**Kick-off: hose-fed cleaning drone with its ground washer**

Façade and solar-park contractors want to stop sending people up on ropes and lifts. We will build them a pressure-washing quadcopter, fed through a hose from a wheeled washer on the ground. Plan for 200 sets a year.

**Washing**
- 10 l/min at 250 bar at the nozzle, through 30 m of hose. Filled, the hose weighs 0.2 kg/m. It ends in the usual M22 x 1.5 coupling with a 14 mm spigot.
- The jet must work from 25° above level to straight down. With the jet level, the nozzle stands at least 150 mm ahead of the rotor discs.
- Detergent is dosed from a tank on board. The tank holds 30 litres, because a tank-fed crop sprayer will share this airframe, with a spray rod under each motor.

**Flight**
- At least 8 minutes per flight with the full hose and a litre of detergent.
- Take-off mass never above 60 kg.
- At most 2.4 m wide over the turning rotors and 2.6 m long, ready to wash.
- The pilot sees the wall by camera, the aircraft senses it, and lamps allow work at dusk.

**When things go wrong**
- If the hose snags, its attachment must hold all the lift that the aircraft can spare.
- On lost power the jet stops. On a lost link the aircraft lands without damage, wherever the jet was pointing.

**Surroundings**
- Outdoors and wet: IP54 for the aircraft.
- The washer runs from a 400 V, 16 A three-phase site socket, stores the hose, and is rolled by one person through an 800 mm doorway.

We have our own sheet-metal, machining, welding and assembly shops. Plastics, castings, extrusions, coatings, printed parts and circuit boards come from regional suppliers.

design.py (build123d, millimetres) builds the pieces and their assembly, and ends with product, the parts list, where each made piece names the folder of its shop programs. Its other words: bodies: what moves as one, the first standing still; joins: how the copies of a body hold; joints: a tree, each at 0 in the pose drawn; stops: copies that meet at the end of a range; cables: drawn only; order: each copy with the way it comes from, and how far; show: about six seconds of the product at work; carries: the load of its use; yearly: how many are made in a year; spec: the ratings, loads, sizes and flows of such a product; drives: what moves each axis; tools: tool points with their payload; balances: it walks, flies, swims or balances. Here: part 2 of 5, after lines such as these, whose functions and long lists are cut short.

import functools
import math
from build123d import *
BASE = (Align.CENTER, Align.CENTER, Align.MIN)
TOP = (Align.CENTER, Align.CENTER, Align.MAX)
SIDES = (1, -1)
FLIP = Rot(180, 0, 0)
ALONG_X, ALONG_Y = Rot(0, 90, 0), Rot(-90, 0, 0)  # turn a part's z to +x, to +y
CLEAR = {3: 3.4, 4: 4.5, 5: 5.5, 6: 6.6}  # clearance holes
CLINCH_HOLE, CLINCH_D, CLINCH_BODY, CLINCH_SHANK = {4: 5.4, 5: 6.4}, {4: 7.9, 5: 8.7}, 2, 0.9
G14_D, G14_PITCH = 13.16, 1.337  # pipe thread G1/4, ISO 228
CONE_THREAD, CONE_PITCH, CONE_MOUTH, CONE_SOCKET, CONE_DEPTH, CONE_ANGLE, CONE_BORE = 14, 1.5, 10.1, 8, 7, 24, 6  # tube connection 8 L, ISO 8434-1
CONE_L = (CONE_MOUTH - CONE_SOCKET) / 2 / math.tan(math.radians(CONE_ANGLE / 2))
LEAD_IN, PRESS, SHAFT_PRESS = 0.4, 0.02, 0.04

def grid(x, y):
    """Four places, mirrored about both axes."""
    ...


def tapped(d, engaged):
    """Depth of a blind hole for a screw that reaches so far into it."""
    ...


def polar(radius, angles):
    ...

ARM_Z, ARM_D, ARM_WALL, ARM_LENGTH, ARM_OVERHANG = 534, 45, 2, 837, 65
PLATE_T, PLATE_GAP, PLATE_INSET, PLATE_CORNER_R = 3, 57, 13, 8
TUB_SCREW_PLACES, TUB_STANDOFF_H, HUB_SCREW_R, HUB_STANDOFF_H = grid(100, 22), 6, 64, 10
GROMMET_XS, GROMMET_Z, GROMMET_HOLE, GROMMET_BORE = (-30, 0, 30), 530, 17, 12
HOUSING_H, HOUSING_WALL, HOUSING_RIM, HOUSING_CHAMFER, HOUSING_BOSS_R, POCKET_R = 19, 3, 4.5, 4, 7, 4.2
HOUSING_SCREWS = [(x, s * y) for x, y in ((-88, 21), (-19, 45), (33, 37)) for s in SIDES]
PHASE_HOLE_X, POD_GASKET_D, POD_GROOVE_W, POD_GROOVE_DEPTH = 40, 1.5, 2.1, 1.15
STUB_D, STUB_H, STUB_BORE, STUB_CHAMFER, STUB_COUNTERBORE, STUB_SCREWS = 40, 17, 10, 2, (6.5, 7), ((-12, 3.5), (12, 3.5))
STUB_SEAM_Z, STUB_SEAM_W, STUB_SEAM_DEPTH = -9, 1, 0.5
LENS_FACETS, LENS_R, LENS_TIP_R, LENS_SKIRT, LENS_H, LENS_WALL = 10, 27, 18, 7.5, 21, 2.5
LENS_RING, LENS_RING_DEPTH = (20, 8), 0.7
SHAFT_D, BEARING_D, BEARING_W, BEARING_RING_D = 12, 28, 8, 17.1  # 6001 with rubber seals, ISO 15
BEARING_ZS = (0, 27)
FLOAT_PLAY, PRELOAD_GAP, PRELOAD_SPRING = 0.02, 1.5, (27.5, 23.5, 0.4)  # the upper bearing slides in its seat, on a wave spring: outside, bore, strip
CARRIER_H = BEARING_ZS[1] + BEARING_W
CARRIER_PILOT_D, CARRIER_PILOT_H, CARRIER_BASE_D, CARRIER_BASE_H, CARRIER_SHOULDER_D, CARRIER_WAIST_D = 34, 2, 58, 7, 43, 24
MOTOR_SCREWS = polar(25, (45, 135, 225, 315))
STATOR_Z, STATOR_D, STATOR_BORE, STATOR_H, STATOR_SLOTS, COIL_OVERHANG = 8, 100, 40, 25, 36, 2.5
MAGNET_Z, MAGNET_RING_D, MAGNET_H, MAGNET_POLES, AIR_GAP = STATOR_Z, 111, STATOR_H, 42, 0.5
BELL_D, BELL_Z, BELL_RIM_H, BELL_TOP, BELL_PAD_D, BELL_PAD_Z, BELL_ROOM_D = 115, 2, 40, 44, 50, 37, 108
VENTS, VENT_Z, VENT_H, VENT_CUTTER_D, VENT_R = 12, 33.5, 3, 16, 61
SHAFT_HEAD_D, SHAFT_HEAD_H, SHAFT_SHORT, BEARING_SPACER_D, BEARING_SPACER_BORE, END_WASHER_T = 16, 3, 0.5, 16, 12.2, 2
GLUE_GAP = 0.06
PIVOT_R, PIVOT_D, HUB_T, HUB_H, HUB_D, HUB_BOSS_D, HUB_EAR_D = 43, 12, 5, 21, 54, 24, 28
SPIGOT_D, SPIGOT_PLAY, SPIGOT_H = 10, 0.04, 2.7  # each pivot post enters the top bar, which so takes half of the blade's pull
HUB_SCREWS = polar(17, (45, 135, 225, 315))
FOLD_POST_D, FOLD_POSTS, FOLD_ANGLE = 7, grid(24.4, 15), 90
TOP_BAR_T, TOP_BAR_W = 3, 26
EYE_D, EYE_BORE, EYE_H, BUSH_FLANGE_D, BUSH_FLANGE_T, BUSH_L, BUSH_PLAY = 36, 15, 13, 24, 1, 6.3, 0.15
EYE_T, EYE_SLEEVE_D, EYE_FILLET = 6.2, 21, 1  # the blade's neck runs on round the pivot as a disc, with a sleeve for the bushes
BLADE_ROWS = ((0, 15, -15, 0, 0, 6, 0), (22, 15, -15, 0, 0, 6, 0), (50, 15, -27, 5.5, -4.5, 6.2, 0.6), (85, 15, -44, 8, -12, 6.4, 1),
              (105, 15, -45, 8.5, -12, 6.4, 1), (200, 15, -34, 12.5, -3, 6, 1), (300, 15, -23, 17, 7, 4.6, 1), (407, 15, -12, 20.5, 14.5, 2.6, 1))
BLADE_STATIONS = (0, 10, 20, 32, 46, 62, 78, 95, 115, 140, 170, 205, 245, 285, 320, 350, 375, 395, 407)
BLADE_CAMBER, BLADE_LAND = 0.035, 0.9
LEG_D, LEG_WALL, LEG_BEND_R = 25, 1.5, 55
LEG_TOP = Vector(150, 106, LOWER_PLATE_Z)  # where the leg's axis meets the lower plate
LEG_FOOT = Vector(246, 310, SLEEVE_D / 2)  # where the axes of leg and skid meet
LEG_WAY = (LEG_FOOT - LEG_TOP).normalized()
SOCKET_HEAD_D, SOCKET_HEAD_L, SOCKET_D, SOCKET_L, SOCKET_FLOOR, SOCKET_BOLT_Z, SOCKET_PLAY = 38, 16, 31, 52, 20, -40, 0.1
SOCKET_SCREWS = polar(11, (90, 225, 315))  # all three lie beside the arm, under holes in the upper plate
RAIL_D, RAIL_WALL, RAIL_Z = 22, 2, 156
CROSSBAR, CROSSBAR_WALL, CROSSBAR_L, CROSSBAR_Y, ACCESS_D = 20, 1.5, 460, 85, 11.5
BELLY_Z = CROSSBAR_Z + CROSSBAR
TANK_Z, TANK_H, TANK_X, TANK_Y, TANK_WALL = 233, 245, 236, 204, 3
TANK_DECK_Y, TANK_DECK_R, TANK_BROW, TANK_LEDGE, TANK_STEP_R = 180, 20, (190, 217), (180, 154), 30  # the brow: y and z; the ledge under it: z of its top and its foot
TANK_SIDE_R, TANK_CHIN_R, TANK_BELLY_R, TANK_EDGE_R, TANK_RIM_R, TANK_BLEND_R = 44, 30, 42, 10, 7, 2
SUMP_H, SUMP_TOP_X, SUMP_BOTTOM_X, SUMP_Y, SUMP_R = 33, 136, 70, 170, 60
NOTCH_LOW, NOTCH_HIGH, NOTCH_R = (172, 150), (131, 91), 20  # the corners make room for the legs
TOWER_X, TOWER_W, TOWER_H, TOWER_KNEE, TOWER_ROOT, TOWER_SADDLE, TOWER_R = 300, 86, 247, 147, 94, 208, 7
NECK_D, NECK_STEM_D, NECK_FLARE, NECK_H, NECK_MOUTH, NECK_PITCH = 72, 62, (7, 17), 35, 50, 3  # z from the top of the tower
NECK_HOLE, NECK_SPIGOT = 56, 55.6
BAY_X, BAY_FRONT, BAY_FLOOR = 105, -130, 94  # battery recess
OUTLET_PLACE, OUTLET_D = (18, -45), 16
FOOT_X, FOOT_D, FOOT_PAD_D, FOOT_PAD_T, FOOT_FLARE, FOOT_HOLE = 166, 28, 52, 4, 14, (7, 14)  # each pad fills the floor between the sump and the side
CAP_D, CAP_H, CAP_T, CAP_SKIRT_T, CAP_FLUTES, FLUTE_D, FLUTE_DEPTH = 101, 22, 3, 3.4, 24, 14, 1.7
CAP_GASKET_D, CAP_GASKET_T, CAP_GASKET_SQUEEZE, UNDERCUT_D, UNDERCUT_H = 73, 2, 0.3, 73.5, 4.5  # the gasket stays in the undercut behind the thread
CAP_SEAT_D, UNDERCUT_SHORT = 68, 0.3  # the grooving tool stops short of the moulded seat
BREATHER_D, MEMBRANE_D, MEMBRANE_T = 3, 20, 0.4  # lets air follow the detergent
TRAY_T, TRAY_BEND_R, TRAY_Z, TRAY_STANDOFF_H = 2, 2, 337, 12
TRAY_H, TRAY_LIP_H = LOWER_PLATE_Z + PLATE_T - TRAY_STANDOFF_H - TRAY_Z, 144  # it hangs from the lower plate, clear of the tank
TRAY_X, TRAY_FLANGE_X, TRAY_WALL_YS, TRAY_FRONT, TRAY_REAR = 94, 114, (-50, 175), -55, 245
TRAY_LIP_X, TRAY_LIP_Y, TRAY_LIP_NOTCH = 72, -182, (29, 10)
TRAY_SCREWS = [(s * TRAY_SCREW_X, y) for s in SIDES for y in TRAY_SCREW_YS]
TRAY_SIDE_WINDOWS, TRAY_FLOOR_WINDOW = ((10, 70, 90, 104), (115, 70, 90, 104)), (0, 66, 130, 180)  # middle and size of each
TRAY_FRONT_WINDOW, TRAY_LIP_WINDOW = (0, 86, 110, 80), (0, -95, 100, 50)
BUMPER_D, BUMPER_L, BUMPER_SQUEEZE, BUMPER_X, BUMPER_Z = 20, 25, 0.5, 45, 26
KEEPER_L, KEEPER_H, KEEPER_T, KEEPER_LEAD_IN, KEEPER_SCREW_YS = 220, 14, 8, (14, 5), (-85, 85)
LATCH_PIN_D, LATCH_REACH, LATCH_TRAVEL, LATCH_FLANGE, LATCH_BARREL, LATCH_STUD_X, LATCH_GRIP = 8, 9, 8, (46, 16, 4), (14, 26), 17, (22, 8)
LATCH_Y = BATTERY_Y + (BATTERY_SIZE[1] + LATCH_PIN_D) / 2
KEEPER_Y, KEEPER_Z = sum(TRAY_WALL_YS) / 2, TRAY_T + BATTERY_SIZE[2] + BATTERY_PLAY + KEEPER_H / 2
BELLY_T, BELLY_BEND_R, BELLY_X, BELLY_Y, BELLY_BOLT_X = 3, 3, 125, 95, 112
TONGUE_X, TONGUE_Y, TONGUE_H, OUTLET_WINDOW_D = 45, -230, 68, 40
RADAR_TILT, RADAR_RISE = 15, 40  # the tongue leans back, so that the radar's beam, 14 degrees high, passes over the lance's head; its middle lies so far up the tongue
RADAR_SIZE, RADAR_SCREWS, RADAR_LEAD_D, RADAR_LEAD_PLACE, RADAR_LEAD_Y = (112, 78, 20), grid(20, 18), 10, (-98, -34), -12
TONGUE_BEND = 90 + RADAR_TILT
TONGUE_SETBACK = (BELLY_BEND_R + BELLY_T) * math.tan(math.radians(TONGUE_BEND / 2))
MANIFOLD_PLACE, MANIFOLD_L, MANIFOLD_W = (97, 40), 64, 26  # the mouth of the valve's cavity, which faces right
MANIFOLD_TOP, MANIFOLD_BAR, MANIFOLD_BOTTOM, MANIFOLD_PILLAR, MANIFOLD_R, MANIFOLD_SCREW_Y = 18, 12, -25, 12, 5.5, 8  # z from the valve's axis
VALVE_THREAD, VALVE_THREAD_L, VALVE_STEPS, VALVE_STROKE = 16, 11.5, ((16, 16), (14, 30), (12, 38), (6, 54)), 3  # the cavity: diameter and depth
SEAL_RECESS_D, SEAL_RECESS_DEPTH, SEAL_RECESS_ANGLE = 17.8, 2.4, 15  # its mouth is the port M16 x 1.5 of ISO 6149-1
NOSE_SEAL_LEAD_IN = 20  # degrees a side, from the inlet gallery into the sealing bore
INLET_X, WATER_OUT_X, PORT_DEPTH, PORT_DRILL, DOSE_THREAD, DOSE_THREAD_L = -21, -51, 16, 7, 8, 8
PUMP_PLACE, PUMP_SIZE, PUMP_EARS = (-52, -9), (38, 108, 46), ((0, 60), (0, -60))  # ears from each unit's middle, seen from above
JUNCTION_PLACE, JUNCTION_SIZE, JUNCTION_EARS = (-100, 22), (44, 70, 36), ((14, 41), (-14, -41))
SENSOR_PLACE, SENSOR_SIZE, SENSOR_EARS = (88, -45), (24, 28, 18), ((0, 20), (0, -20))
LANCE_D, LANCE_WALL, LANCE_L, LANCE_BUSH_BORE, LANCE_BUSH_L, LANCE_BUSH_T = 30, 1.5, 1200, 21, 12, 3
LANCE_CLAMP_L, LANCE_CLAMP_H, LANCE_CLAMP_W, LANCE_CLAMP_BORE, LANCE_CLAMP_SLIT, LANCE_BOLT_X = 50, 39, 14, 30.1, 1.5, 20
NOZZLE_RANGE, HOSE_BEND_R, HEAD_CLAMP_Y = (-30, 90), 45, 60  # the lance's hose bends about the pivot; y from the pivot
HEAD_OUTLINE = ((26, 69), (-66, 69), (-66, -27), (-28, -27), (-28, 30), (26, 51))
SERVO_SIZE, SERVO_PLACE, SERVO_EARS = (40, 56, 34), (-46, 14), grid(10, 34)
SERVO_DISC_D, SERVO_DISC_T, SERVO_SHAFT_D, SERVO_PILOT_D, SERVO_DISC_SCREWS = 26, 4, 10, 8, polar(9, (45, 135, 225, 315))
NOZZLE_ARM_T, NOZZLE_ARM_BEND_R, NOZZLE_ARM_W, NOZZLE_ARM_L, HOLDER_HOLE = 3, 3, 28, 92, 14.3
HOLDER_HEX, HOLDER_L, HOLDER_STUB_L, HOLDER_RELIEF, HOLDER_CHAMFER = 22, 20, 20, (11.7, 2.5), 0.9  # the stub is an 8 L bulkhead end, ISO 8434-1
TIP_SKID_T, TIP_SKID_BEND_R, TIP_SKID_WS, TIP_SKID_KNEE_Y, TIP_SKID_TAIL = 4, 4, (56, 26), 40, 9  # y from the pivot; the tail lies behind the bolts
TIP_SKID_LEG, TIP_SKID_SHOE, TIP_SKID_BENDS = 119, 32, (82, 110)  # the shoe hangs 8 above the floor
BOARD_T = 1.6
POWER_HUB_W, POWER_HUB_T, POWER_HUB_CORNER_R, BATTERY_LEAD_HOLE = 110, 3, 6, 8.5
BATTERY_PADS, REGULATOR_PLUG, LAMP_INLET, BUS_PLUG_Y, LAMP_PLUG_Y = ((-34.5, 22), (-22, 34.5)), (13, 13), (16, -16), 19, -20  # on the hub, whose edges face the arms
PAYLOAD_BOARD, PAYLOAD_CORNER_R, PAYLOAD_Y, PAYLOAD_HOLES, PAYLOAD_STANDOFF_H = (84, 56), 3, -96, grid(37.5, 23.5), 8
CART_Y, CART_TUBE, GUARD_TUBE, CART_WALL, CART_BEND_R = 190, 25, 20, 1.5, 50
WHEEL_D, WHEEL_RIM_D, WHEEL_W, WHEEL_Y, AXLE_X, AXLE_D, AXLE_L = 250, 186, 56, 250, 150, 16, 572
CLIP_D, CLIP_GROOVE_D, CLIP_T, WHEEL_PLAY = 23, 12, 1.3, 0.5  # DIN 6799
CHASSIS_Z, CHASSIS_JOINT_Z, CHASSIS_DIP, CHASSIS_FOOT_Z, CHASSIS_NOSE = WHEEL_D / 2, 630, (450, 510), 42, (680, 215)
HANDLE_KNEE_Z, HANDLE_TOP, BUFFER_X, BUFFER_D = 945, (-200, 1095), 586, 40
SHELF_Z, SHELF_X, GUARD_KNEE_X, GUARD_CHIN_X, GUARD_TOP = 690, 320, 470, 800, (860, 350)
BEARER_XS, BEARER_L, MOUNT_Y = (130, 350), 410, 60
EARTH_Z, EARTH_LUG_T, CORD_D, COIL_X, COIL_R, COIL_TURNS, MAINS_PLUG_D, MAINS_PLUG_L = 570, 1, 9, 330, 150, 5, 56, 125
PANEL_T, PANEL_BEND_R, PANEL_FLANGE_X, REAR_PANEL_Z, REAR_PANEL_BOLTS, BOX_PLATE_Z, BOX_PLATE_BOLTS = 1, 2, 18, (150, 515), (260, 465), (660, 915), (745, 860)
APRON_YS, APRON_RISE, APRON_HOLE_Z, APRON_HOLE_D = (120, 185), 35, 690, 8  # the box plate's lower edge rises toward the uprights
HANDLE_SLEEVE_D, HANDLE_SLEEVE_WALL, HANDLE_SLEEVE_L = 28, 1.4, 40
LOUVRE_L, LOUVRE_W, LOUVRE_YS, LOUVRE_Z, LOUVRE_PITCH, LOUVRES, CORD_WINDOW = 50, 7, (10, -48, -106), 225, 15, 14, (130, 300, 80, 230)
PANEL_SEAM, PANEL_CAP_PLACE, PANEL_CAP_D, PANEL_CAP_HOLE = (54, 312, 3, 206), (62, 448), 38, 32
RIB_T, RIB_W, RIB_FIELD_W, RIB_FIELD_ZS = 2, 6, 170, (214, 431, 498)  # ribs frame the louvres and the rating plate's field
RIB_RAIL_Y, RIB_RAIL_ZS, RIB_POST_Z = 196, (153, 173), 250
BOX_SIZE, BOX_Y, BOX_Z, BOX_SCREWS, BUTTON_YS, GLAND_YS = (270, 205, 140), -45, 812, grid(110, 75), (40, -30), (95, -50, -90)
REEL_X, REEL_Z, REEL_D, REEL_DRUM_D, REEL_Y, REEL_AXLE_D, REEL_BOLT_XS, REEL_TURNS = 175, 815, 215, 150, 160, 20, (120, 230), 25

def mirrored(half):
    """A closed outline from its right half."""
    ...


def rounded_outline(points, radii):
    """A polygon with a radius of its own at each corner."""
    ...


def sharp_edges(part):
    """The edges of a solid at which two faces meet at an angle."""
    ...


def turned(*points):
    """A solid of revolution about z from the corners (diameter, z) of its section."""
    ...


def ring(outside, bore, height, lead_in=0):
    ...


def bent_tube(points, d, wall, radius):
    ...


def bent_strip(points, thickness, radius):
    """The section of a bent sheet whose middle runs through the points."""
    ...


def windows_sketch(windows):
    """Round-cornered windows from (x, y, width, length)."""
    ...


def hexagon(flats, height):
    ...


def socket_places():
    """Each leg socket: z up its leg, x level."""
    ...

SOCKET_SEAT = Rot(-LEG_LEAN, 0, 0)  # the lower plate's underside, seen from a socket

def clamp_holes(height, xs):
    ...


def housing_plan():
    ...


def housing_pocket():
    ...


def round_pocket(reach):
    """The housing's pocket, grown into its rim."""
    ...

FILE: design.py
def pod_groove():
    """Runs along the middle of the rim, inside the screws."""
    with BuildSketch() as groove:
        add(round_pocket((HOUSING_RIM + POD_GROOVE_W) / 2))
        add(round_pocket((HOUSING_RIM - POD_GROOVE_W) / 2), mode=Mode.SUBTRACT)
    return groove.sketch


def make_pod_gasket():
    """An O-ring as it lies in its groove: squeezed by 23 %, it fills 73 %. The floor's cable hole is potted with silicone round the leads."""
    path = round_pocket(HOUSING_RIM / 2).wire()
    with BuildPart() as gasket:
        with BuildSketch(Plane(path @ 0, z_dir=path % 0)):
            Circle(POD_GASKET_D / 2)
        sweep(path=path)
    return gasket.part


def make_controller_housing():
    """Its rim and bosses bear on the pod's floor, metal to metal, so that its six screws keep their 2 kN each."""
    with BuildPart() as housing:
        extrude(housing_plan(), HOUSING_H)
        chamfer(housing.faces().sort_by(Axis.Z)[-1].edges(), HOUSING_CHAMFER)
        extrude(housing_pocket(), HOUSING_H - HOUSING_WALL, mode=Mode.SUBTRACT)
        extrude(pod_groove(), POD_GROOVE_DEPTH, mode=Mode.SUBTRACT)
        with Locations((0, 0, HOUSING_H)):
            CounterSinkHole(CARRIER_PILOT_D / 2, CARRIER_PILOT_D / 2 + LEAD_IN, counter_sink_angle=90)
        with Locations(*MOTOR_SCREWS):
            Hole(CLEAR[4] / 2)
        with Locations((PHASE_HOLE_X, 0)):
            Hole(GROMMET_HOLE / 2)
        with Locations(*(Pos(x, y) * FLIP for x, y in HOUSING_SCREWS)):
            Hole(3 / 2, tapped(3, 7))
    return housing.part


def carrier_sections():
    """Outside and inside of the stator carrier, (diameter, z) from the bottom up. The lower bearing is pressed in and takes the lift; the upper one floats."""
    pilot, seat, bore, c = CARRIER_PILOT_D - 0.04, STATOR_BORE - GLUE_GAP, BEARING_D - PRESS, LEAD_IN
    slide, spring_z = BEARING_D + FLOAT_PLAY, BEARING_ZS[1] - PRELOAD_GAP
    return ([(pilot - 2 * c, -CARRIER_PILOT_H), (pilot, c - CARRIER_PILOT_H), (pilot, 0), (CARRIER_BASE_D, 0), (CARRIER_BASE_D, CARRIER_BASE_H), (CARRIER_SHOULDER_D, CARRIER_BASE_H),
             (CARRIER_SHOULDER_D, STATOR_Z), (seat, STATOR_Z), (seat, CARRIER_H - c), (seat - 2 * c, CARRIER_H)],
            [(bore + 2 * c, -CARRIER_PILOT_H), (bore, c - CARRIER_PILOT_H), (bore, BEARING_W), (CARRIER_WAIST_D, BEARING_W), (CARRIER_WAIST_D, spring_z),
             (slide, spring_z), (slide, CARRIER_H - c), (slide + 2 * c, CARRIER_H)])


def make_stator_carrier():
    outside, inside = carrier_sections()
    with BuildPart() as carrier:
        add(turned(*outside, *inside[::-1]))
        with Locations(*((x, y, 0) for x, y in MOTOR_SCREWS)):
            Cylinder(4 / 2, CARRIER_BASE_H, align=BASE, mode=Mode.SUBTRACT)
    return carrier.part


def bell_sections():
    """Outside of the bell from the rim to the top, and inside from the rim to the ceiling."""
    seat, c = MAGNET_RING_D + GLUE_GAP, LEAD_IN
    return ([(BELL_D, BELL_Z), (BELL_D, BELL_RIM_H - 2), (BELL_D - 4, BELL_RIM_H), (BELL_PAD_D + 6, BELL_TOP)],
            [(seat + 2 * c, BELL_Z), (seat, BELL_Z + c), (seat, MAGNET_Z + MAGNET_H), (BELL_ROOM_D, MAGNET_Z + MAGNET_H), (BELL_ROOM_D, BELL_PAD_Z)])


def make_bell():
    outside, inside = bell_sections()
    with BuildPart() as bell:
        add(turned(*outside, (SHAFT_D + 2 * LEAD_IN, BELL_TOP), (SHAFT_D, BELL_TOP - LEAD_IN), (SHAFT_D, BELL_PAD_Z), *inside[::-1]))
        with Locations((0, 0, VENT_Z)), PolarLocations(VENT_R, VENTS):
            Cylinder(VENT_CUTTER_D / 2, VENT_H, align=BASE, mode=Mode.SUBTRACT)
        with Locations(*HUB_SCREWS):
            Hole(4 / 2)
    return bell.part


def shaft_section():
    c = LEAD_IN
    return [(SHAFT_D - 2 * c, SHAFT_SHORT), (SHAFT_D, SHAFT_SHORT + c), (SHAFT_D, BELL_PAD_Z - 1), (SHAFT_D + SHAFT_PRESS, BELL_PAD_Z), (SHAFT_D + SHAFT_PRESS, BELL_TOP), (SHAFT_HEAD_D - 0.04, BELL_TOP),
            (SHAFT_HEAD_D - 0.04, BELL_TOP + SHAFT_HEAD_H - c), (SHAFT_HEAD_D - 0.04 - 2 * c, BELL_TOP + SHAFT_HEAD_H)]


def make_motor_shaft():
    with BuildPart() as shaft:
        add(turned((0, SHAFT_SHORT), *shaft_section(), (0, BELL_TOP + SHAFT_HEAD_H)))
        with Locations(Pos(0, 0, SHAFT_SHORT) * FLIP):
            Hole(5 / 2, tapped(5, 9.5))
    return shaft.part


def make_bearing_spacer():
    return ring(BEARING_SPACER_D, BEARING_SPACER_BORE, BEARING_ZS[1] - BEARING_W)


def make_thrust_ring():
    return ring(BEARING_RING_D, BEARING_SPACER_BORE + 0.1, BELL_PAD_Z - CARRIER_H)


def make_end_washer():
    return ring(BEARING_SPACER_D, CLEAR[5], END_WASHER_T)


def hub_plan():
    with BuildSketch() as plan:
        Circle(HUB_D / 2)
        SlotCenterToCenter(2 * PIVOT_R, HUB_EAR_D)
        with Locations(*FOLD_POSTS):
            Circle(FOLD_POST_D / 2 + 3)
        offset(amount=5.5)
        offset(amount=-5.5)
    return plan.sketch


def hub_posts():
    with BuildSketch() as posts:
        Circle(HUB_BOSS_D / 2)
        with Locations((PIVOT_R, 0), (-PIVOT_R, 0)):
            Circle(PIVOT_D / 2)
        with Locations(*FOLD_POSTS):
            Circle(FOLD_POST_D / 2)
    return posts.sketch


def make_propeller_hub():
    with BuildPart() as hub:
        extrude(hub_plan(), HUB_T)
        extrude(hub_posts(), HUB_H)
        with Locations((PIVOT_R, 0, HUB_H), (-PIVOT_R, 0, HUB_H)):
            Cylinder((SPIGOT_D - SPIGOT_PLAY) / 2, SPIGOT_H, align=BASE)
        Hole(SHAFT_HEAD_D / 2)
        with Locations(*HUB_SCREWS):
            Hole(CLEAR[4] / 2)
        with Locations((PIVOT_R, 0), (-PIVOT_R, 0)):
            Hole(6 / 2)
    return hub.part


def make_top_bar():
    with BuildPart() as bar:
        with BuildSketch():
            SlotCenterToCenter(2 * PIVOT_R, TOP_BAR_W)
            with Locations(*FOLD_POSTS):
                Circle(FOLD_POST_D / 2 + 0.5)
            with Locations((PIVOT_R, 0), (-PIVOT_R, 0)):
                Circle(SPIGOT_D / 2, mode=Mode.SUBTRACT)
            with GridLocations(PIVOT_R / 2, 0, 3, 1):
                Circle(4.5, mode=Mode.SUBTRACT)
        extrude(amount=TOP_BAR_T)
    return bar.part


def bush_section():
    seat = EYE_BORE + 0.1
    return [(seat - 2 * LEAD_IN, -BUSH_L), (seat, LEAD_IN - BUSH_L), (seat, 0), (BUSH_FLANGE_D, 0), (BUSH_FLANGE_D, BUSH_FLANGE_T)]


def make_blade_bush():
    """Two are pressed into each blade's reamed eye and shut in by hub and top bar; their flanges are its thrust washers."""
    return turned((PIVOT_D + BUSH_PLAY, -BUSH_L), *bush_section(), (PIVOT_D + BUSH_PLAY, BUSH_FLANGE_T))


def make_nozzle_stub():
    """Takes the spray rod of the tank-fed version."""
    with BuildPart() as stub:
        Cylinder(STUB_D / 2, STUB_H, align=TOP)
        chamfer(stub.edges().sort_by(Axis.Z)[0], STUB_CHAMFER)
        Hole(STUB_BORE / 2)
        add(Pos(0, 0, STUB_SEAM_Z - STUB_SEAM_W / 2) * ring(STUB_D + 1, STUB_D - 2 * STUB_SEAM_DEPTH, STUB_SEAM_W), mode=Mode.SUBTRACT)
        with Locations(*(Pos(x, y, -STUB_H) * FLIP for x, y in STUB_SCREWS)):
            CounterBoreHole(CLEAR[3] / 2, STUB_COUNTERBORE[0] / 2, STUB_COUNTERBORE[1])
    return stub.part


def lens_form():
    with BuildPart() as form:
        for z, radius in ((0, LENS_R), (LENS_SKIRT, LENS_R - 0.2), (LENS_H, LENS_TIP_R)):
            with BuildSketch(Plane.XY.offset(z)):
                RegularPolygon(radius, LENS_FACETS)
        loft(ruled=True)
    return form.part


def lens_room():
    return turned((0, 0), (ARM_D + 0.5, 0), (ARM_D + 0.2, LENS_SKIRT), (ARM_D - 2, LENS_SKIRT), (2 * LENS_TIP_R - 4, LENS_H - LENS_WALL), (0, LENS_H - LENS_WALL))


def make_lamp_lens():
    with BuildPart() as lens:
        add(lens_form())
        add(lens_room(), mode=Mode.SUBTRACT)
        (outer, inner), floor = LENS_RING, LENS_H - LENS_RING_DEPTH
        add(turned((inner, LENS_H), (inner + 2, floor), (outer - 2, floor), (outer, LENS_H)), mode=Mode.SUBTRACT)  # a sunk ring on the tip
    return lens.part


def blade_row(x):
    """The blade's sizes at x, blended between the rows."""
    def straight(at):
        at = min(max(at, 0), BLADE_ROWS[-1][0])
        a, b = next((a, b) for a, b in zip(BLADE_ROWS, BLADE_ROWS[1:]) if at <= b[0])
        return [u + (v - u) * (at - a[0]) / (b[0] - a[0]) for u, v in zip(a[1:], b[1:])]

    reach = max(min(x / 8, 8, BLADE_ROWS[-1][0] - x), 0)
    return [sum(column) / 3 for column in zip(straight(x - reach), straight(x), straight(x + reach))]


def blade_chord(x, hand):
    """Points of the camber line from the leading to the trailing edge, each with half the thickness there."""
    lead, trail, lead_z, trail_z, thick, foil = blade_row(x)
    points = []
    for s in (0, 0.03, 0.1, 0.2, 0.35, 0.5, 0.65, 0.8, 0.92, 1):
        full = foil * 3.08 * math.sqrt(s * (1 - s) ** 3) + (1 - foil) * (4 * s * (1 - s)) ** 0.25
        camber = foil * BLADE_CAMBER * (lead - trail) * 4 * s * (1 - s)
        points.append((Vector(x, hand * (lead + (trail - lead) * s), lead_z + (trail_z - lead_z) * s + camber), (BLADE_LAND + (thick - BLADE_LAND) * full) / 2))
    return points


def blade(hand, bore=EYE_BORE):
    """A folding blade; hand 1 lifts when it turns anticlockwise. It pulls with 4.5 kN at 4,200 rpm: 28 MPa in its neck and 26 beside its bore, of 190 that it bears.
    Blades are weighed and paired to 0.1 g, and each bell and each propeller is balanced, with putty, before it is fitted."""
    sections = []
    for x in BLADE_STATIONS:
        chord = blade_chord(x, hand)
        upper, lower = ([p + Vector(0, 0, side * half) for p, half in chord] for side in SIDES)
        steps = list(range(len(chord)))
        sections.append(Wire([Edge.make_spline(upper, parameters=steps), Edge.make_line(upper[-1], lower[-1]),
                              Edge.make_spline(lower[::-1], parameters=steps), Edge.make_line(lower[0], upper[0])]))
    with BuildPart() as part:
        add(Solid.make_loft(sections))
        with BuildSketch(Plane.XZ):
            half = [(0, EYE_H / 2), (EYE_SLEEVE_D / 2 - 0.1, EYE_H / 2), (EYE_SLEEVE_D / 2, EYE_T / 2), (EYE_D / 2 - 0.1, EYE_T / 2)]
            add(rounded_outline([*((r, -z) for r, z in half), (EYE_D / 2, 0), *half[::-1]], (0, 0, EYE_FILLET, 0, 0, 0, EYE_FILLET, 0, 0)))
        revolve(axis=Axis.Z)
        Hole(bore / 2)
    return part.part


def make_blade_ccw():
    return blade(1)


def make_blade_cw():
    return blade(-1)


# Landing gear; a loop and its rail lie about the middle of the skid

def leg_point(z):
    """The rear right leg's axis at a height above the floor."""
    return LEG_TOP + LEG_WAY * ((z - LEG_TOP.Z) / LEG_WAY.Z)


SKID = Vector(LEG_FOOT.X, 0, LEG_FOOT.Z)
RAIL_END = leg_point(RAIL_Z)
LOOP_PATH = [Vector(p.X, side * p.Y, p.Z) - SKID for side in (-1, 1) for p in (LEG_FOOT, LEG_TOP + LEG_WAY * SOCKET_FLOOR)[::side]]
LEG_BOLTS = [Pos(-SKID) * socket_places()[k] * Pos(0, 0, SOCKET_BOLT_Z) * Rot(0, 90, 0) for k in (0, 3)]


def socket_section():
    return [(SOCKET_D - 1, -SOCKET_L), (SOCKET_D, 0.5 - SOCKET_L), (SOCKET_D, -SOCKET_HEAD_L - 3.5), (SOCKET_HEAD_D, -SOCKET_HEAD_L), (SOCKET_HEAD_D, 10)]


def make_leg_socket():
    with BuildPart() as socket:
        add(turned((0, -SOCKET_L), *socket_section(), (0, 10)))
        split(bisect_by=Plane(SOCKET_SEAT), keep=Keep.BOTTOM)
        with Locations(Pos(0, 0, -SOCKET_L) * FLIP):
            CounterSinkHole((LEG_D + SOCKET_PLAY) / 2, LEG_D / 2 + 0.5, SOCKET_L - SOCKET_FLOOR, 90)
        with Locations(Pos(0, 0, SOCKET_BOLT_Z) * Rot(0, 90, 0)):
            Hole(CLEAR[5] / 2)
        with Locations(*(SOCKET_SEAT * Pos(x, y) for x, y in SOCKET_SCREWS)):
            Hole(5 / 2, tapped(5, 7))
    return socket.part


def make_landing_loop():
    with BuildPart() as loop:
        add(bent_tube(LOOP_PATH, LEG_D, LEG_WALL, LEG_BEND_R))
        with Locations(*LEG_BOLTS):
            Hole(CLEAR[5] / 2, LEG_D)
    return loop.part


def rail_copes():
    """Where each leg crosses the rail; z along the leg."""
    return [Plane((0, side * RAIL_END.Y, 0), z_dir=(-LEG_WAY.X, -side * LEG_WAY.Y, -LEG_WAY.Z)).location for side in SIDES]


def make_rail():
    """Welded between the legs of a loop."""
    with BuildPart() as rail:
        with BuildSketch(Plane.XZ):
            Circle(RAIL_D / 2)
            Circle(RAIL_D / 2 - RAIL_WALL, mode=Mode.SUBTRACT)
        extrude(amount=RAIL_END.Y, both=True)
        with Locations(*rail_copes()):
            Hole(LEG_D / 2, 2 * RAIL_D)
        with Locations((0, CROSSBAR_Y), (0, -CROSSBAR_Y)):
            Hole(CLEAR[5] / 2)
    return rail.part


# Place, and diameter in the top and the bottom wall. Each screw clamps one wall only, but for the lance's, whose clamp and plate bear on the side walls
CROSSBAR_HOLES = ((RAIL_END.X, 0, CLEAR[5]), (FOOT_X, CLEAR[6], ACCESS_D), (BELLY_BOLT_X, CLEAR[5], ACCESS_D), (LANCE_BOLT_X, CLEAR[5], CLEAR[5]))
BEARER_HOLES = ((MOUNT_Y, CLEAR[6], ACCESS_D),)


def wall_holes(holes):
    return [(Pos(s * x, 0, side * CROSSBAR / 2) * Rot(90 - 90 * side, 0, 0), d) for x, *ds in holes for side, d in zip(SIDES, ds) if d for s in SIDES]


def square_tube(length, holes):
    with BuildPart() as bar:
        with BuildSketch(Plane.YZ):
            RectangleRounded(CROSSBAR, CROSSBAR, 2)
            offset(amount=-CROSSBAR_WALL, mode=Mode.SUBTRACT)
        extrude(amount=length / 2, both=True)
        for place, d in wall_holes(holes):
            with Locations(place):
                Hole(d / 2, 2 * CROSSBAR_WALL)
    return bar.part


def make_crossbar():
    return square_tube(CROSSBAR_L, CROSSBAR_HOLES)

# Tank

@functools.cache
def tank_form(inset=0.0):
    """The tank as a solid; with an inset, the room inside it."""
    def section(plane, half, radii):
        outline = rounded_outline(mirrored(half), [*radii, *radii[::-1]])
        return plane * (offset(outline, -inset) if inset else outline)

    outer, inner, buried = TOWER_X + TOWER_W / 2, TOWER_X - TOWER_W / 2, 40
    tower_slope, sump_slope = (TOWER_KNEE - TOWER_ROOT) / (outer - TANK_X), (SUMP_TOP_X - SUMP_BOTTOM_X) / SUMP_H
    across = section(Plane.XZ, ((TANK_X, 0), (TANK_X, TANK_H)), (TANK_BELLY_R, TANK_SIDE_R))
    along = section(Plane.YZ, ((TANK_Y, 0), (TANK_Y, TANK_LEDGE[1]), (TANK_BROW[0], TANK_LEDGE[0]), TANK_BROW, (TANK_DECK_Y, TANK_H)), (TANK_CHIN_R, TANK_STEP_R, TANK_STEP_R, TANK_STEP_R, TANK_DECK_R))
    towers = section(Plane.XZ, ((TANK_X - buried, TOWER_ROOT - buried * tower_slope), (outer, TOWER_KNEE), (outer, TOWER_H), (inner, TOWER_H), (inner, TOWER_SADDLE), (TANK_X - buried, TOWER_SADDLE)),
                     (TANK_EDGE_R, 2 * TOWER_R, TOWER_R + 1, TOWER_R + 1, TOWER_R, 0))
    sump_section = section(Plane.XZ, ((SUMP_BOTTOM_X, -SUMP_H), (SUMP_TOP_X + buried / 2 * sump_slope, buried / 2), (SUMP_TOP_X + buried / 2 * sump_slope, 1.5 * buried)), (SUMP_R, 12, 12))
    with BuildPart() as tower_pair:
        extrude(towers, TOWER_W / 2 - inset, both=True)
        split(bisect_by=Plane.YZ.offset(TANK_X - buried + 15))
        fillet([e for f in tower_pair.faces().filter_by(Axis.Y) for e in f.edges() if e.center().X > TANK_X - buried + 16], TOWER_R - inset)
        mirror(about=Plane.YZ)
    with BuildPart() as sump:
        extrude(sump_section, SUMP_Y - inset, both=True)
        fillet([e for f in sump.faces().filter_by(Axis.Y) for e in f.edges()], TANK_EDGE_R - inset)
    with BuildPart() as notches:
        low, high = Vector(*NOTCH_LOW, -10), Vector(*NOTCH_HIGH, TANK_H + 10)
        with BuildSketch(Plane(low - Vector(inset, inset, 0))):
            RectangleRounded(TANK_X, TANK_Y, NOTCH_R + inset, align=Align.MIN)
        extrude(amount=(high - low).length, dir=(high - low).normalized())
        mirror(about=Plane.XZ)
        mirror(about=Plane.YZ)
    with BuildPart() as bay:
        with Locations((0, BAY_FRONT - inset, BAY_FLOOR - inset)):
            Box(2 * (BAY_X + inset), 2 * TANK_Y, TANK_H, align=(Align.CENTER, Align.MIN, Align.MIN))
        fillet(bay.edges(), TANK_RIM_R + inset)
    with BuildPart() as tank:
        extrude(across, TANK_Y + 10, both=True)
        extrude(along, TANK_X + 10, both=True, mode=Mode.INTERSECT)
        add(notches.part, mode=Mode.SUBTRACT)
        fillet(sharp_edges(tank.part), TANK_EDGE_R - inset)
        add(bay.part, mode=Mode.SUBTRACT)
        fillet(sharp_edges(tank.part), TANK_RIM_R - inset)
        add([tower_pair.part, sump.part])
        fillet(sharp_edges(tank.part), TANK_BLEND_R + inset)
    return tank.part


TANK_HOLES = [*((Pos(s * TOWER_X, 0, TOWER_H), NECK_HOLE) for s in SIDES), (Pos(*OUTLET_PLACE, -SUMP_H) * FLIP, OUTLET_D)]


def make_tank():
    """Holds 30 litres, with air above it. The level sensor tells the flight controller how much is aboard."""
    with BuildPart() as tank:
        add(tank_form())
        add(tank_form(TANK_WALL), mode=Mode.SUBTRACT)
        for place, d in TANK_HOLES:
            with Locations(place):
                Hole(d / 2, 2 * TANK_WALL)
    return tank.part


def foot_section():
    top = TANK_Z - BELLY_Z
    return [(FOOT_D, 0), (FOOT_D, top - FOOT_PAD_T - FOOT_FLARE), (FOOT_PAD_D, top - FOOT_PAD_T), (FOOT_PAD_D, top)]


def make_tank_foot():
    """Spin-welded under the tank."""
    with BuildPart() as foot:
        add(turned((0, 0), *foot_section(), (0, TANK_Z - BELLY_Z)))
        with Locations(FLIP):
            Hole(FOOT_HOLE[0] / 2, FOOT_HOLE[1])
    return foot.part


def neck_section():
    return [(NECK_SPIGOT, -TANK_WALL), (NECK_SPIGOT, 0), (NECK_STEM_D, 0), (NECK_STEM_D, NECK_FLARE[0]), (NECK_D, NECK_FLARE[1]), (NECK_D, NECK_H)]


def make_filler_neck():
    """Spin-welded into the top of each tower."""
    return turned((NECK_MOUTH, -TANK_WALL), *neck_section(), (NECK_MOUTH, NECK_H))


def cap_form():
    """z from the rim up."""
    with BuildPart() as form:
        for z, draft in ((0, 0), (CAP_H, 0.4)):
            with BuildSketch(Plane.XY.offset(z)):
                Circle(CAP_D / 2 - draft)
                with PolarLocations(CAP_D / 2 - draft - FLUTE_DEPTH + FLUTE_D / 2, CAP_FLUTES, 180 / CAP_FLUTES):
                    Circle(FLUTE_D / 2, mode=Mode.SUBTRACT)
        loft(ruled=True)
    return form.part


def cap_groove():
    """Parts the fluted grip from the threaded skirt."""
    inner, outer, top = NECK_D + 2 * CAP_SKIRT_T, CAP_D - 2 * CAP_SKIRT_T, CAP_H - CAP_T
    return turned((inner, 0), (outer, 0), (outer - 0.8, top), (inner + 0.8, top))


def make_filler_cap():
    with BuildPart() as cap:
        add(cap_form())
        with Locations(FLIP):
            CounterBoreHole(CAP_SEAT_D / 2, NECK_D / 2, CAP_H - CAP_T - UNDERCUT_H, CAP_H - CAP_T)
        with Locations((0, 0, CAP_H - CAP_T - UNDERCUT_H)):
            Cylinder(UNDERCUT_D / 2, UNDERCUT_H - UNDERCUT_SHORT, align=BASE, mode=Mode.SUBTRACT)
        add(cap_groove(), mode=Mode.SUBTRACT)
        Hole(BREATHER_D / 2)
    return cap.part


def make_cap_gasket():
    return ring(CAP_GASKET_D, NECK_MOUTH, CAP_GASKET_T)


def tray_sections():
    """The middle of the sheet, across and along the aircraft."""
    m = TRAY_T / 2
    return (mirrored(((TRAY_FLANGE_X, TRAY_H - m), (TRAY_X - m, TRAY_H - m), (TRAY_X - m, m))),
            [(TRAY_LIP_Y, TRAY_LIP_H - m), (TRAY_FRONT + m, TRAY_LIP_H - m), (TRAY_FRONT + m, m), (TRAY_REAR, m)])


LATCH_STUDS = [(s * LATCH_STUD_X, LATCH_Y) for s in SIDES]
TRAY_FLOOR_HOLES = ((4, LATCH_STUDS), (LATCH_PIN_D + 0.5, [(0, LATCH_Y)]))


def make_battery_tray():
    across, along = tray_sections()
    with BuildPart() as tray:
        extrude(Plane.XZ.offset(-KEEPER_Y) * bent_strip(across, TRAY_T, TRAY_BEND_R), (TRAY_WALL_YS[1] - TRAY_WALL_YS[0]) / 2, both=True)
        extrude(Plane.YZ * bent_strip(along, TRAY_T, TRAY_BEND_R), TRAY_LIP_X, both=True)
        with BuildSketch():
            add(windows_sketch((TRAY_FLOOR_WINDOW, TRAY_LIP_WINDOW)))
            with Locations(*((s * TRAY_LIP_X, TRAY_LIP_Y) for s in SIDES)):
                Rectangle(2 * TRAY_LIP_NOTCH[0], 2 * TRAY_LIP_NOTCH[1])
            for d, places in (*TRAY_FLOOR_HOLES, (CLEAR[5], TRAY_SCREWS)):
                with Locations(*places):
                    Circle(d / 2)
        extrude(amount=TRAY_H, mode=Mode.SUBTRACT)
        with BuildSketch(Plane.YZ):
            add(windows_sketch(TRAY_SIDE_WINDOWS))
            with Locations(*((KEEPER_Y + y, KEEPER_Z) for y in KEEPER_SCREW_YS)):
                Circle(CLEAR[4] / 2)
        extrude(amount=TRAY_X, both=True, mode=Mode.SUBTRACT)
        with BuildSketch(Plane.XZ):
            add(windows_sketch([TRAY_FRONT_WINDOW]))
            with Locations(*((s * BUMPER_X, BUMPER_Z) for s in SIDES)):
                Circle(CLEAR[5] / 2)
        extrude(amount=-TRAY_FRONT, mode=Mode.SUBTRACT)
    return tray.part


def make_battery_keeper():
    """A rail on each wall of the tray, under which the battery slides; x aft, y up."""
    x, y = KEEPER_L / 2, KEEPER_H / 2
    with BuildPart() as keeper:
        with BuildSketch():
            Polygon((-x, -y), (x - KEEPER_LEAD_IN[0], -y), (x, KEEPER_LEAD_IN[1] - y), (x, y), (-x, y), align=None)
            with Locations(*((along, 0) for along in KEEPER_SCREW_YS)):
                Circle(CLEAR[4] / 2, mode=Mode.SUBTRACT)
        extrude(amount=KEEPER_T)
    return keeper.part


# Belly plate, manifold and lance

def ear_places(*units):
    return [(x + dx, y + dy) for (x, y), ears in units for dx, dy in ears]


MANIFOLD_TAPS = [(x, s * MANIFOLD_SCREW_Y) for x in (-MANIFOLD_PILLAR / 2, MANIFOLD_PILLAR / 2 - MANIFOLD_L) for s in SIDES]
MANIFOLD_SCREWS = ear_places((MANIFOLD_PLACE, MANIFOLD_TAPS))
# Dosing pump, junction box and level sensor are screwed on from below, and come off with the tank in place, as do the valve and the manifold's fittings
UNIT_SCREWS = ear_places((PUMP_PLACE, PUMP_EARS), (JUNCTION_PLACE, JUNCTION_EARS), (SENSOR_PLACE, SENSOR_EARS))
BELLY_BOLTS, LANCE_BOLTS, SERVO_SCREWS = grid(BELLY_BOLT_X, CROSSBAR_Y), grid(LANCE_BOLT_X, CROSSBAR_Y), ear_places((SERVO_PLACE, SERVO_EARS))
BELLY_HOLES = ((CLINCH_HOLE[5], BELLY_BOLTS + LANCE_BOLTS), (CLINCH_HOLE[4], UNIT_SCREWS), (CLEAR[4], MANIFOLD_SCREWS), (OUTLET_WINDOW_D, [OUTLET_PLACE]), (RADAR_LEAD_D, [RADAR_LEAD_PLACE]))
TONGUE_HOLES = ((CLEAR[4], RADAR_SCREWS), (RADAR_LEAD_D, [(0, RADAR_LEAD_Y)]))
TONGUE = Pos(0, TONGUE_Y) * Rot(90 - RADAR_TILT, 0, 0)  # its front face, from the corner of its bend; y up it
BELLY_WINDOWS = ((0, -148, 58, 88), (-6, 30, 60, 84), (76, 2, 76, 34), (-50, -10, 20, 90))


def belly_floor():
    """The flat of the belly plate behind its tongue's bend."""
    with BuildSketch() as floor:
        half = ((TONGUE_X, TONGUE_Y + TONGUE_SETBACK), (TONGUE_X, -BELLY_Y), (BELLY_X, -BELLY_Y), (BELLY_X, BELLY_Y))
        add(rounded_outline(mirrored(half), (0, 12, 6, 6, 6, 6, 12, 0)))
        add(windows_sketch(BELLY_WINDOWS), mode=Mode.SUBTRACT)
        for d, places in BELLY_HOLES:
            with Locations(*places):
                Circle(d / 2, mode=Mode.SUBTRACT)
    return floor.sketch


def make_belly_plate():
    m = BELLY_T / 2
    corner, tip = (tuple((TONGUE * Pos(0, up, -m)).position)[1:] for up in (m * math.tan(math.radians(TONGUE_BEND / 2)), TONGUE_H))
    with BuildPart() as plate:
        extrude(belly_floor(), BELLY_T)
        extrude(Plane.YZ * bent_strip(((TONGUE_Y + 20, m), corner, tip), BELLY_T, BELLY_BEND_R), TONGUE_X, both=True)
        for d, places in TONGUE_HOLES:
            with Locations(*(TONGUE * Pos(x, RADAR_RISE + y) for x, y in places)):
                Hole(d / 2, BELLY_T)
    return plate.part


def manifold_outline():
    """Seen along y: a bar round the water passage, with a pillar at each end up to the belly plate."""
    points = ((0, MANIFOLD_TOP), (-MANIFOLD_PILLAR, MANIFOLD_TOP), (-MANIFOLD_PILLAR, MANIFOLD_BAR), (MANIFOLD_PILLAR - MANIFOLD_L, MANIFOLD_BAR),
              (MANIFOLD_PILLAR - MANIFOLD_L, MANIFOLD_TOP), (-MANIFOLD_L, MANIFOLD_TOP), (-MANIFOLD_L, MANIFOLD_BOTTOM), (0, MANIFOLD_BOTTOM))
    return rounded_outline(points, (0, 0, MANIFOLD_R, MANIFOLD_R, 0, 0, 2, 2))


WATER_PORTS = [Pos(x, 0, MANIFOLD_BOTTOM) * FLIP for x in (INLET_X, WATER_OUT_X)]
DOSE_PORT = Pos(WATER_OUT_X, -MANIFOLD_W / 2, 0) * Rot(90, 0, 0)


def valve_cavity(thread=VALVE_THREAD):
    """(diameter, x) from the mouth to the floor of the sealing bore: the recess for the valve's O-ring, the thread, the inlet gallery and the lead-in for the seal on its nose."""
    (_, thread_depth), (waist, waist_depth), (nose, nose_depth), _ = VALVE_STEPS
    recess = SEAL_RECESS_D - 2 * SEAL_RECESS_DEPTH * math.tan(math.radians(SEAL_RECESS_ANGLE))
    lead_in = (waist - nose) / 2 / math.tan(math.radians(NOSE_SEAL_LEAD_IN))
    return [(SEAL_RECESS_D, 0), (recess, -SEAL_RECESS_DEPTH), (thread, (thread - recess) / 2 - SEAL_RECESS_DEPTH), (thread, -thread_depth), (waist, -thread_depth),
            (waist, lead_in - waist_depth), (nose, -waist_depth), (nose, -nose_depth)]


def make_manifold():
    """The origin is the mouth of the valve's cavity. Water comes in below, passes the valve, meets the detergent and leaves below."""
    with BuildPart() as manifold:
        extrude(Plane.XZ * manifold_outline(), MANIFOLD_W / 2, both=True)
        cavity, (passage, depth) = valve_cavity(), VALVE_STEPS[-1]
        add(ALONG_X * turned((0, 0), *cavity, (0, cavity[-1][1])), mode=Mode.SUBTRACT)
        with Locations(ALONG_X):
            Hole(passage / 2, depth)
        with Locations(*WATER_PORTS):
            Hole(G14_D / 2, PORT_DEPTH)
            Hole(PORT_DRILL / 2, -MANIFOLD_BOTTOM)
        with Locations(DOSE_PORT):
            Hole(DOSE_THREAD / 2, MANIFOLD_W / 2)
        with Locations(*((x, y, MANIFOLD_TOP) for x, y in MANIFOLD_TAPS)):
            Hole(4 / 2, tapped(4, 7))
    return manifold.part


def make_lance():
    """Carries the nozzle's hose and the servo's lead inside it."""
    return ring(LANCE_D, LANCE_D - 2 * LANCE_WALL, LANCE_L)


LANCE_CLAMP_HOLES = clamp_holes(LANCE_CLAMP_H, (-LANCE_BOLT_X, LANCE_BOLT_X))
HEAD_HOLES = ((CLEAR[5], [(s * LANCE_BOLT_X, HEAD_CLAMP_Y) for s in SIDES]), (CLINCH_HOLE[4], SERVO_SCREWS))


def make_lance_clamp():
    """A collar that the bolt across its slit draws shut; z along the lance."""
    with BuildPart() as clamp:
        Box(LANCE_CLAMP_L, LANCE_CLAMP_H, LANCE_CLAMP_W)
        with Locations((0, 0, LANCE_CLAMP_W / 2)):
            CounterSinkHole(LANCE_CLAMP_BORE / 2, LANCE_CLAMP_BORE / 2 + LEAD_IN, counter_sink_angle=90)
        Box(LANCE_CLAMP_L, LANCE_CLAMP_SLIT, LANCE_CLAMP_W, align=(Align.MIN, Align.CENTER, Align.CENTER), mode=Mode.SUBTRACT)
        with Locations(*LANCE_CLAMP_HOLES):
            Hole(CLEAR[5] / 2)
    return clamp.part


def make_head_plate():
    """Lies on the lance's last clamp, with the servo under it; x and y from the nozzle's pivot."""
    with BuildPart() as plate:
        with BuildSketch():
            add(rounded_outline(HEAD_OUTLINE, (3, 12, 4, 4, 12, 3)))
            for d, places in HEAD_HOLES:
                with Locations(*places):
                    Circle(d / 2, mode=Mode.SUBTRACT)
        extrude(amount=PLATE_T)
    return plate.part


def tip_skid_line():
    """The middle of the strip, (y, z) from its face on the clamp: tail, knee, toe and the shoe's end."""
    knee = Vector(TIP_SKID_KNEE_Y, -TIP_SKID_T / 2)
    toe = knee + Vector(*polar(TIP_SKID_LEG, [180 + TIP_SKID_BENDS[0]])[0])
    end = toe + Vector(*polar(TIP_SKID_SHOE, [180 + sum(TIP_SKID_BENDS)])[0])
    return [(HEAD_CLAMP_Y + TIP_SKID_TAIL, knee.Y), *(tuple(p)[:2] for p in (knee, toe, end))]


TIP_SKID_TAPER = (15, TIP_SKID_LEG - 20)  # where the leg narrows, down it from the knee


def make_tip_skid():
    """Hangs from the lance's last clamp, behind the nozzle, and meets the ground first at any pitch of it; x and y from the nozzle's pivot.
    It takes 100 N before the aircraft rocks back on its heels, half of what the boom bears, and the boom springs a touch-down at 1 m/s."""
    line, (wide, narrow), (start, end) = tip_skid_line(), TIP_SKID_WS, TIP_SKID_TAPER
    leg = Pos(0, *line[1]) * Rot(180 + TIP_SKID_BENDS[0], 0, 0)  # y down the leg
    with BuildPart() as skid:
        extrude(Plane.YZ * bent_strip(line, TIP_SKID_T, TIP_SKID_BEND_R), wide / 2, both=True)
        with BuildSketch(Plane(leg)):
            Polygon((wide / 2, start), (narrow / 2, end), (narrow / 2, 2 * TIP_SKID_LEG), (wide, 2 * TIP_SKID_LEG), (wide, start), align=None)
            mirror(about=Plane.YZ)
        extrude(amount=2 * TIP_SKID_SHOE, both=True, mode=Mode.SUBTRACT)
        with Locations(*((s * LANCE_BOLT_X, HEAD_CLAMP_Y) for s in SIDES)):
            Hole(CLEAR[5] / 2, TIP_SKID_T)
    return skid.part


NOZZLE_ARM_X = SERVO_PLACE[0] + SERVO_SIZE[0] / 2 + SERVO_DISC_T  # the face of the servo's disc


def nozzle_arm_web():
    """Seen along x: from the servo's disc forward to the bend."""
    with BuildSketch() as web:
        Circle(NOZZLE_ARM_W / 2)
        Rectangle(NOZZLE_ARM_L - NOZZLE_ARM_T - NOZZLE_ARM_BEND_R, NOZZLE_ARM_W, align=(Align.MAX, Align.CENTER))
        Circle(SERVO_PILOT_D / 2 + 0.1, mode=Mode.SUBTRACT)
        with Locations(*SERVO_DISC_SCREWS):
            Circle(CLEAR[3] / 2, mode=Mode.SUBTRACT)
    return web.sketch


def make_nozzle_arm():
    """The origin is the pivot. The jet's line passes through it, so that the jet puts no torque on the servo."""
    x, y = NOZZLE_ARM_X + NOZZLE_ARM_T / 2, NOZZLE_ARM_T / 2 - NOZZLE_ARM_L
    with BuildPart() as arm:
        extrude(Plane.YZ.offset(NOZZLE_ARM_X) * nozzle_arm_web(), NOZZLE_ARM_T, dir=(1, 0, 0))
        extrude(bent_strip(((x, y + 20), (x, y), (NOZZLE_ARM_W / 2, y)), NOZZLE_ARM_T, NOZZLE_ARM_BEND_R), NOZZLE_ARM_W / 2, both=True)
        with Locations(Pos(0, -NOZZLE_ARM_L, 0) * Rot(90, 0, 0)):
            Hole(HOLDER_HOLE / 2, NOZZLE_ARM_T)
    return arm.part


CONE_SEAT = ((CONE_MOUTH, 0), (CONE_SOCKET, CONE_L), (CONE_SOCKET, CONE_DEPTH))  # diameter and depth


def cone_seat():
    """The room for a sealing cone; z into the stub from its end."""
    return turned((0, 0), *CONE_SEAT, (0, CONE_DEPTH))


def holder_stub():
    return [(CONE_THREAD - 2 * HOLDER_CHAMFER, -HOLDER_STUB_L), (CONE_THREAD, HOLDER_CHAMFER - HOLDER_STUB_L)]


def make_nozzle_holder():
    """z along the jet from its shoulder. A nut holds its stub in the nozzle arm, and the hose end's cone seals in the stub's seat."""
    relief_d, relief_w = HOLDER_RELIEF
    with BuildPart() as holder:
        add(hexagon(HOLDER_HEX, HOLDER_L))
        add(turned((0, -HOLDER_STUB_L), *holder_stub(), (CONE_THREAD, -relief_w), (relief_d, -relief_w), (relief_d, 0), (0, 0)))
        with Locations((0, 0, HOLDER_L)):
            CounterBoreHole(CONE_BORE / 2, G14_D / 2, PORT_DEPTH)
        add(Pos(0, 0, -HOLDER_STUB_L) * cone_seat(), mode=Mode.SUBTRACT)
    return holder.part


# Boards

def bare_board(size, corner, thickness, *holes):
    with BuildPart() as board:
        with BuildSketch():
            RectangleRounded(*size, corner)
            for d, places in holes:
                with Locations(*places):
                    Circle(d / 2, mode=Mode.SUBTRACT)
        extrude(amount=thickness)
    return board.part


POWER_HUB_HOLES = polar(HUB_SCREW_R, (45, 135, 225, 315))


def make_power_hub():
    return bare_board((POWER_HUB_W, POWER_HUB_W), POWER_HUB_CORNER_R, POWER_HUB_T, (4.3, POWER_HUB_HOLES), (BATTERY_LEAD_HOLE, BATTERY_PADS))


def make_payload_board():
    return bare_board(PAYLOAD_BOARD, PAYLOAD_CORNER_R, BOARD_T, (3.2, PAYLOAD_HOLES))


# Ground washer; its pieces lie in the cart's own axes

def across_cart(side_view):
    """A tube's corners: along the cart's left side, across, and back along its right."""
    return [Vector(x, side * CART_Y, z) for side in SIDES for x, z in side_view[::side]]


def on_both_sides(places, y, turn=Rot(-90, 0, 0)):
    """Places (x, z) on the cart's left and right, each with its z pointing out."""
    return [Pos(x, side * y, z) * Rot(0, 0, 90 - 90 * side) * turn for side in SIDES for x, z in places]


# The guard bears on the outside of the chassis' front bends
GUARD_Z = CHASSIS_NOSE[1] - CART_BEND_R + math.sqrt((CART_BEND_R + CART_TUBE / 2 + GUARD_TUBE / 2) ** 2 - CART_BEND_R ** 2)
CHASSIS_PATH = across_cart(((0, CHASSIS_JOINT_Z), (0, CHASSIS_Z), (CHASSIS_DIP[0], CHASSIS_Z), (CHASSIS_DIP[1], CHASSIS_FOOT_Z), (CHASSIS_NOSE[0], CHASSIS_FOOT_Z), CHASSIS_NOSE))
HANDLE_PATH = across_cart(((0, CHASSIS_JOINT_Z), (0, HANDLE_KNEE_Z), HANDLE_TOP))
GUARD_PATH = across_cart(((0, SHELF_Z), (SHELF_X, SHELF_Z), (GUARD_KNEE_X, GUARD_Z), (GUARD_CHIN_X, GUARD_Z), GUARD_TOP))
CHASSIS_HOLES = [(place, CLEAR[6]) for place in on_both_sides([(0, z) for z in REAR_PANEL_BOLTS], CART_Y) + on_both_sides([(BUFFER_X, CHASSIS_FOOT_Z)], CART_Y, Rot())]
CHASSIS_HOLES += [(place, AXLE_D + 0.25) for place in on_both_sides([(AXLE_X, CHASSIS_Z)], CART_Y)]
EARTH_SEAT = on_both_sides([(0, EARTH_Z)], CART_Y)[0]
CHASSIS_HOLES += [(EARTH_SEAT, CLEAR[6])]
HANDLE_HOLES = [(place, CLEAR[6]) for place in on_both_sides([(0, z) for z in BOX_PLATE_BOLTS], CART_Y)]
GUARD_HOLES = [(place, d) for xs, d in ((REEL_BOLT_XS, CLEAR[6]), ((0,), CART_TUBE)) for place in on_both_sides([(x, SHELF_Z) for x in xs], CART_Y, Rot())]


def frame_tube(path, d, holes):
    with BuildPart() as tube:
        add(bent_tube(path, d, CART_WALL, CART_BEND_R))
        for place, hole in holes:
            with Locations(place):
                Hole(hole / 2, d)
    return tube.part


def make_chassis_tube():
    return frame_tube(CHASSIS_PATH, CART_TUBE, CHASSIS_HOLES)


def make_cart_handle():
    return frame_tube(HANDLE_PATH, CART_TUBE, HANDLE_HOLES)


def make_pump_guard():
    return frame_tube(GUARD_PATH, GUARD_TUBE, GUARD_HOLES)


def make_handle_sleeve():
    """Welded over the joint of handle and chassis."""
    return ring(HANDLE_SLEEVE_D, HANDLE_SLEEVE_D - 2 * HANDLE_SLEEVE_WALL, HANDLE_SLEEVE_L)


def make_motor_bearer():
    return square_tube(BEARER_L, BEARER_HOLES)


CLIP_YS = [WHEEL_Y + s * (WHEEL_W / 2 + WHEEL_PLAY + CLIP_T / 2) for s in SIDES]


def make_wheel_axle():
    with BuildPart() as axle:
        Cylinder(AXLE_D / 2, AXLE_L)
        chamfer(axle.edges().filter_by(GeomType.CIRCLE), 1)
        for z in (s * y for s in SIDES for y in CLIP_YS):
            add(Pos(0, 0, z - (CLIP_T + 0.05) / 2) * ring(AXLE_D + 1, CLIP_GROOVE_D, CLIP_T + 0.05), mode=Mode.SUBTRACT)
    return axle.part


PANEL_X, PANEL_Y = -CART_TUBE / 2 - PANEL_T, CART_Y + CART_TUBE / 2 + PANEL_T  # the outside of the panels that wrap the uprights
BOX_SCREW_PLACES = [(BOX_Y + y, BOX_Z + z) for y, z in BOX_SCREWS]


def rear_panel_openings():
    """Seen along x."""
    with BuildSketch() as openings:
        with Locations(*((y, LOUVRE_Z + k * LOUVRE_PITCH) for y in LOUVRE_YS for k in range(LOUVRES))):
            SlotOverall(LOUVRE_L, LOUVRE_W)
        with Locations(CORD_WINDOW[:2]):
            RectangleRounded(*CORD_WINDOW[2:], PLATE_CORNER_R)
        with Locations(PANEL_SEAM[:2]):
            SlotOverall(PANEL_SEAM[3], PANEL_SEAM[2], rotation=90)
        with Locations(PANEL_CAP_PLACE):
            Circle(PANEL_CAP_HOLE / 2)
    return openings.sketch


def make_panel_ribs():
    """Stiffen the rear panel round its louvres and along its foot; x and y are the cart's y and z."""
    middle, (low, bar, top), (foot, rail) = LOUVRE_YS[1], RIB_FIELD_ZS, RIB_RAIL_ZS
    above = (Align.CENTER, Align.MIN)
    with BuildPart() as ribs:
        with BuildSketch():
            with Locations((middle, foot)):
                RectangleRounded(RIB_FIELD_W + 2 * RIB_W, top + RIB_W - foot, RIB_W + 2, align=above)
            with Locations((0, foot)):
                Rectangle(2 * RIB_RAIL_Y, rail - foot, align=above)
            with Locations((-RIB_RAIL_Y, foot)):
                Rectangle(rail - foot, RIB_POST_Z - foot, align=Align.MIN)
            for start, end in ((rail, low - RIB_W), (low, bar), (bar + RIB_W, top)):
                with Locations((middle, start)):
                    RectangleRounded(RIB_FIELD_W, end - start, 2, align=above, mode=Mode.SUBTRACT)
        extrude(amount=RIB_T)
    return ribs.part


def box_plate_openings():
    (inner, outer), foot = APRON_YS, BOX_PLATE_Z[0]
    with BuildSketch() as openings:
        Polygon((inner, foot), (2 * outer, foot), (2 * outer, foot + APRON_RISE), (outer, foot + APRON_RISE), align=None)
        with Locations((inner, APRON_HOLE_Z)):
            Circle(APRON_HOLE_D / 2)
        mirror(about=Plane.YZ)
        with Locations(*BOX_SCREW_PLACES):
            Circle(CLEAR[6] / 2)
    return openings.sketch


def upright_panel(heights, bolts, openings):
    x, y = PANEL_X + PANEL_T / 2, PANEL_Y - PANEL_T / 2
    with BuildPart() as panel:
        extrude(Pos(0, 0, heights[0]) * bent_strip(((PANEL_FLANGE_X, y), (x, y), (x, -y), (PANEL_FLANGE_X, -y)), PANEL_T, PANEL_BEND_R), heights[1] - heights[0], dir=(0, 0, 1))
        extrude(Plane.YZ * openings, CART_TUBE, both=True, mode=Mode.SUBTRACT)
        with Locations(*on_both_sides([(0, z) for z in bolts], PANEL_Y)):
            Hole(CLEAR[6] / 2, 2 * PANEL_T)
    return panel.part


def make_rear_panel():
    return upright_panel(REAR_PANEL_Z, REAR_PANEL_BOLTS, rear_panel_openings())


def make_box_plate():
    return upright_panel(BOX_PLATE_Z, BOX_PLATE_BOLTS, box_plate_openings())
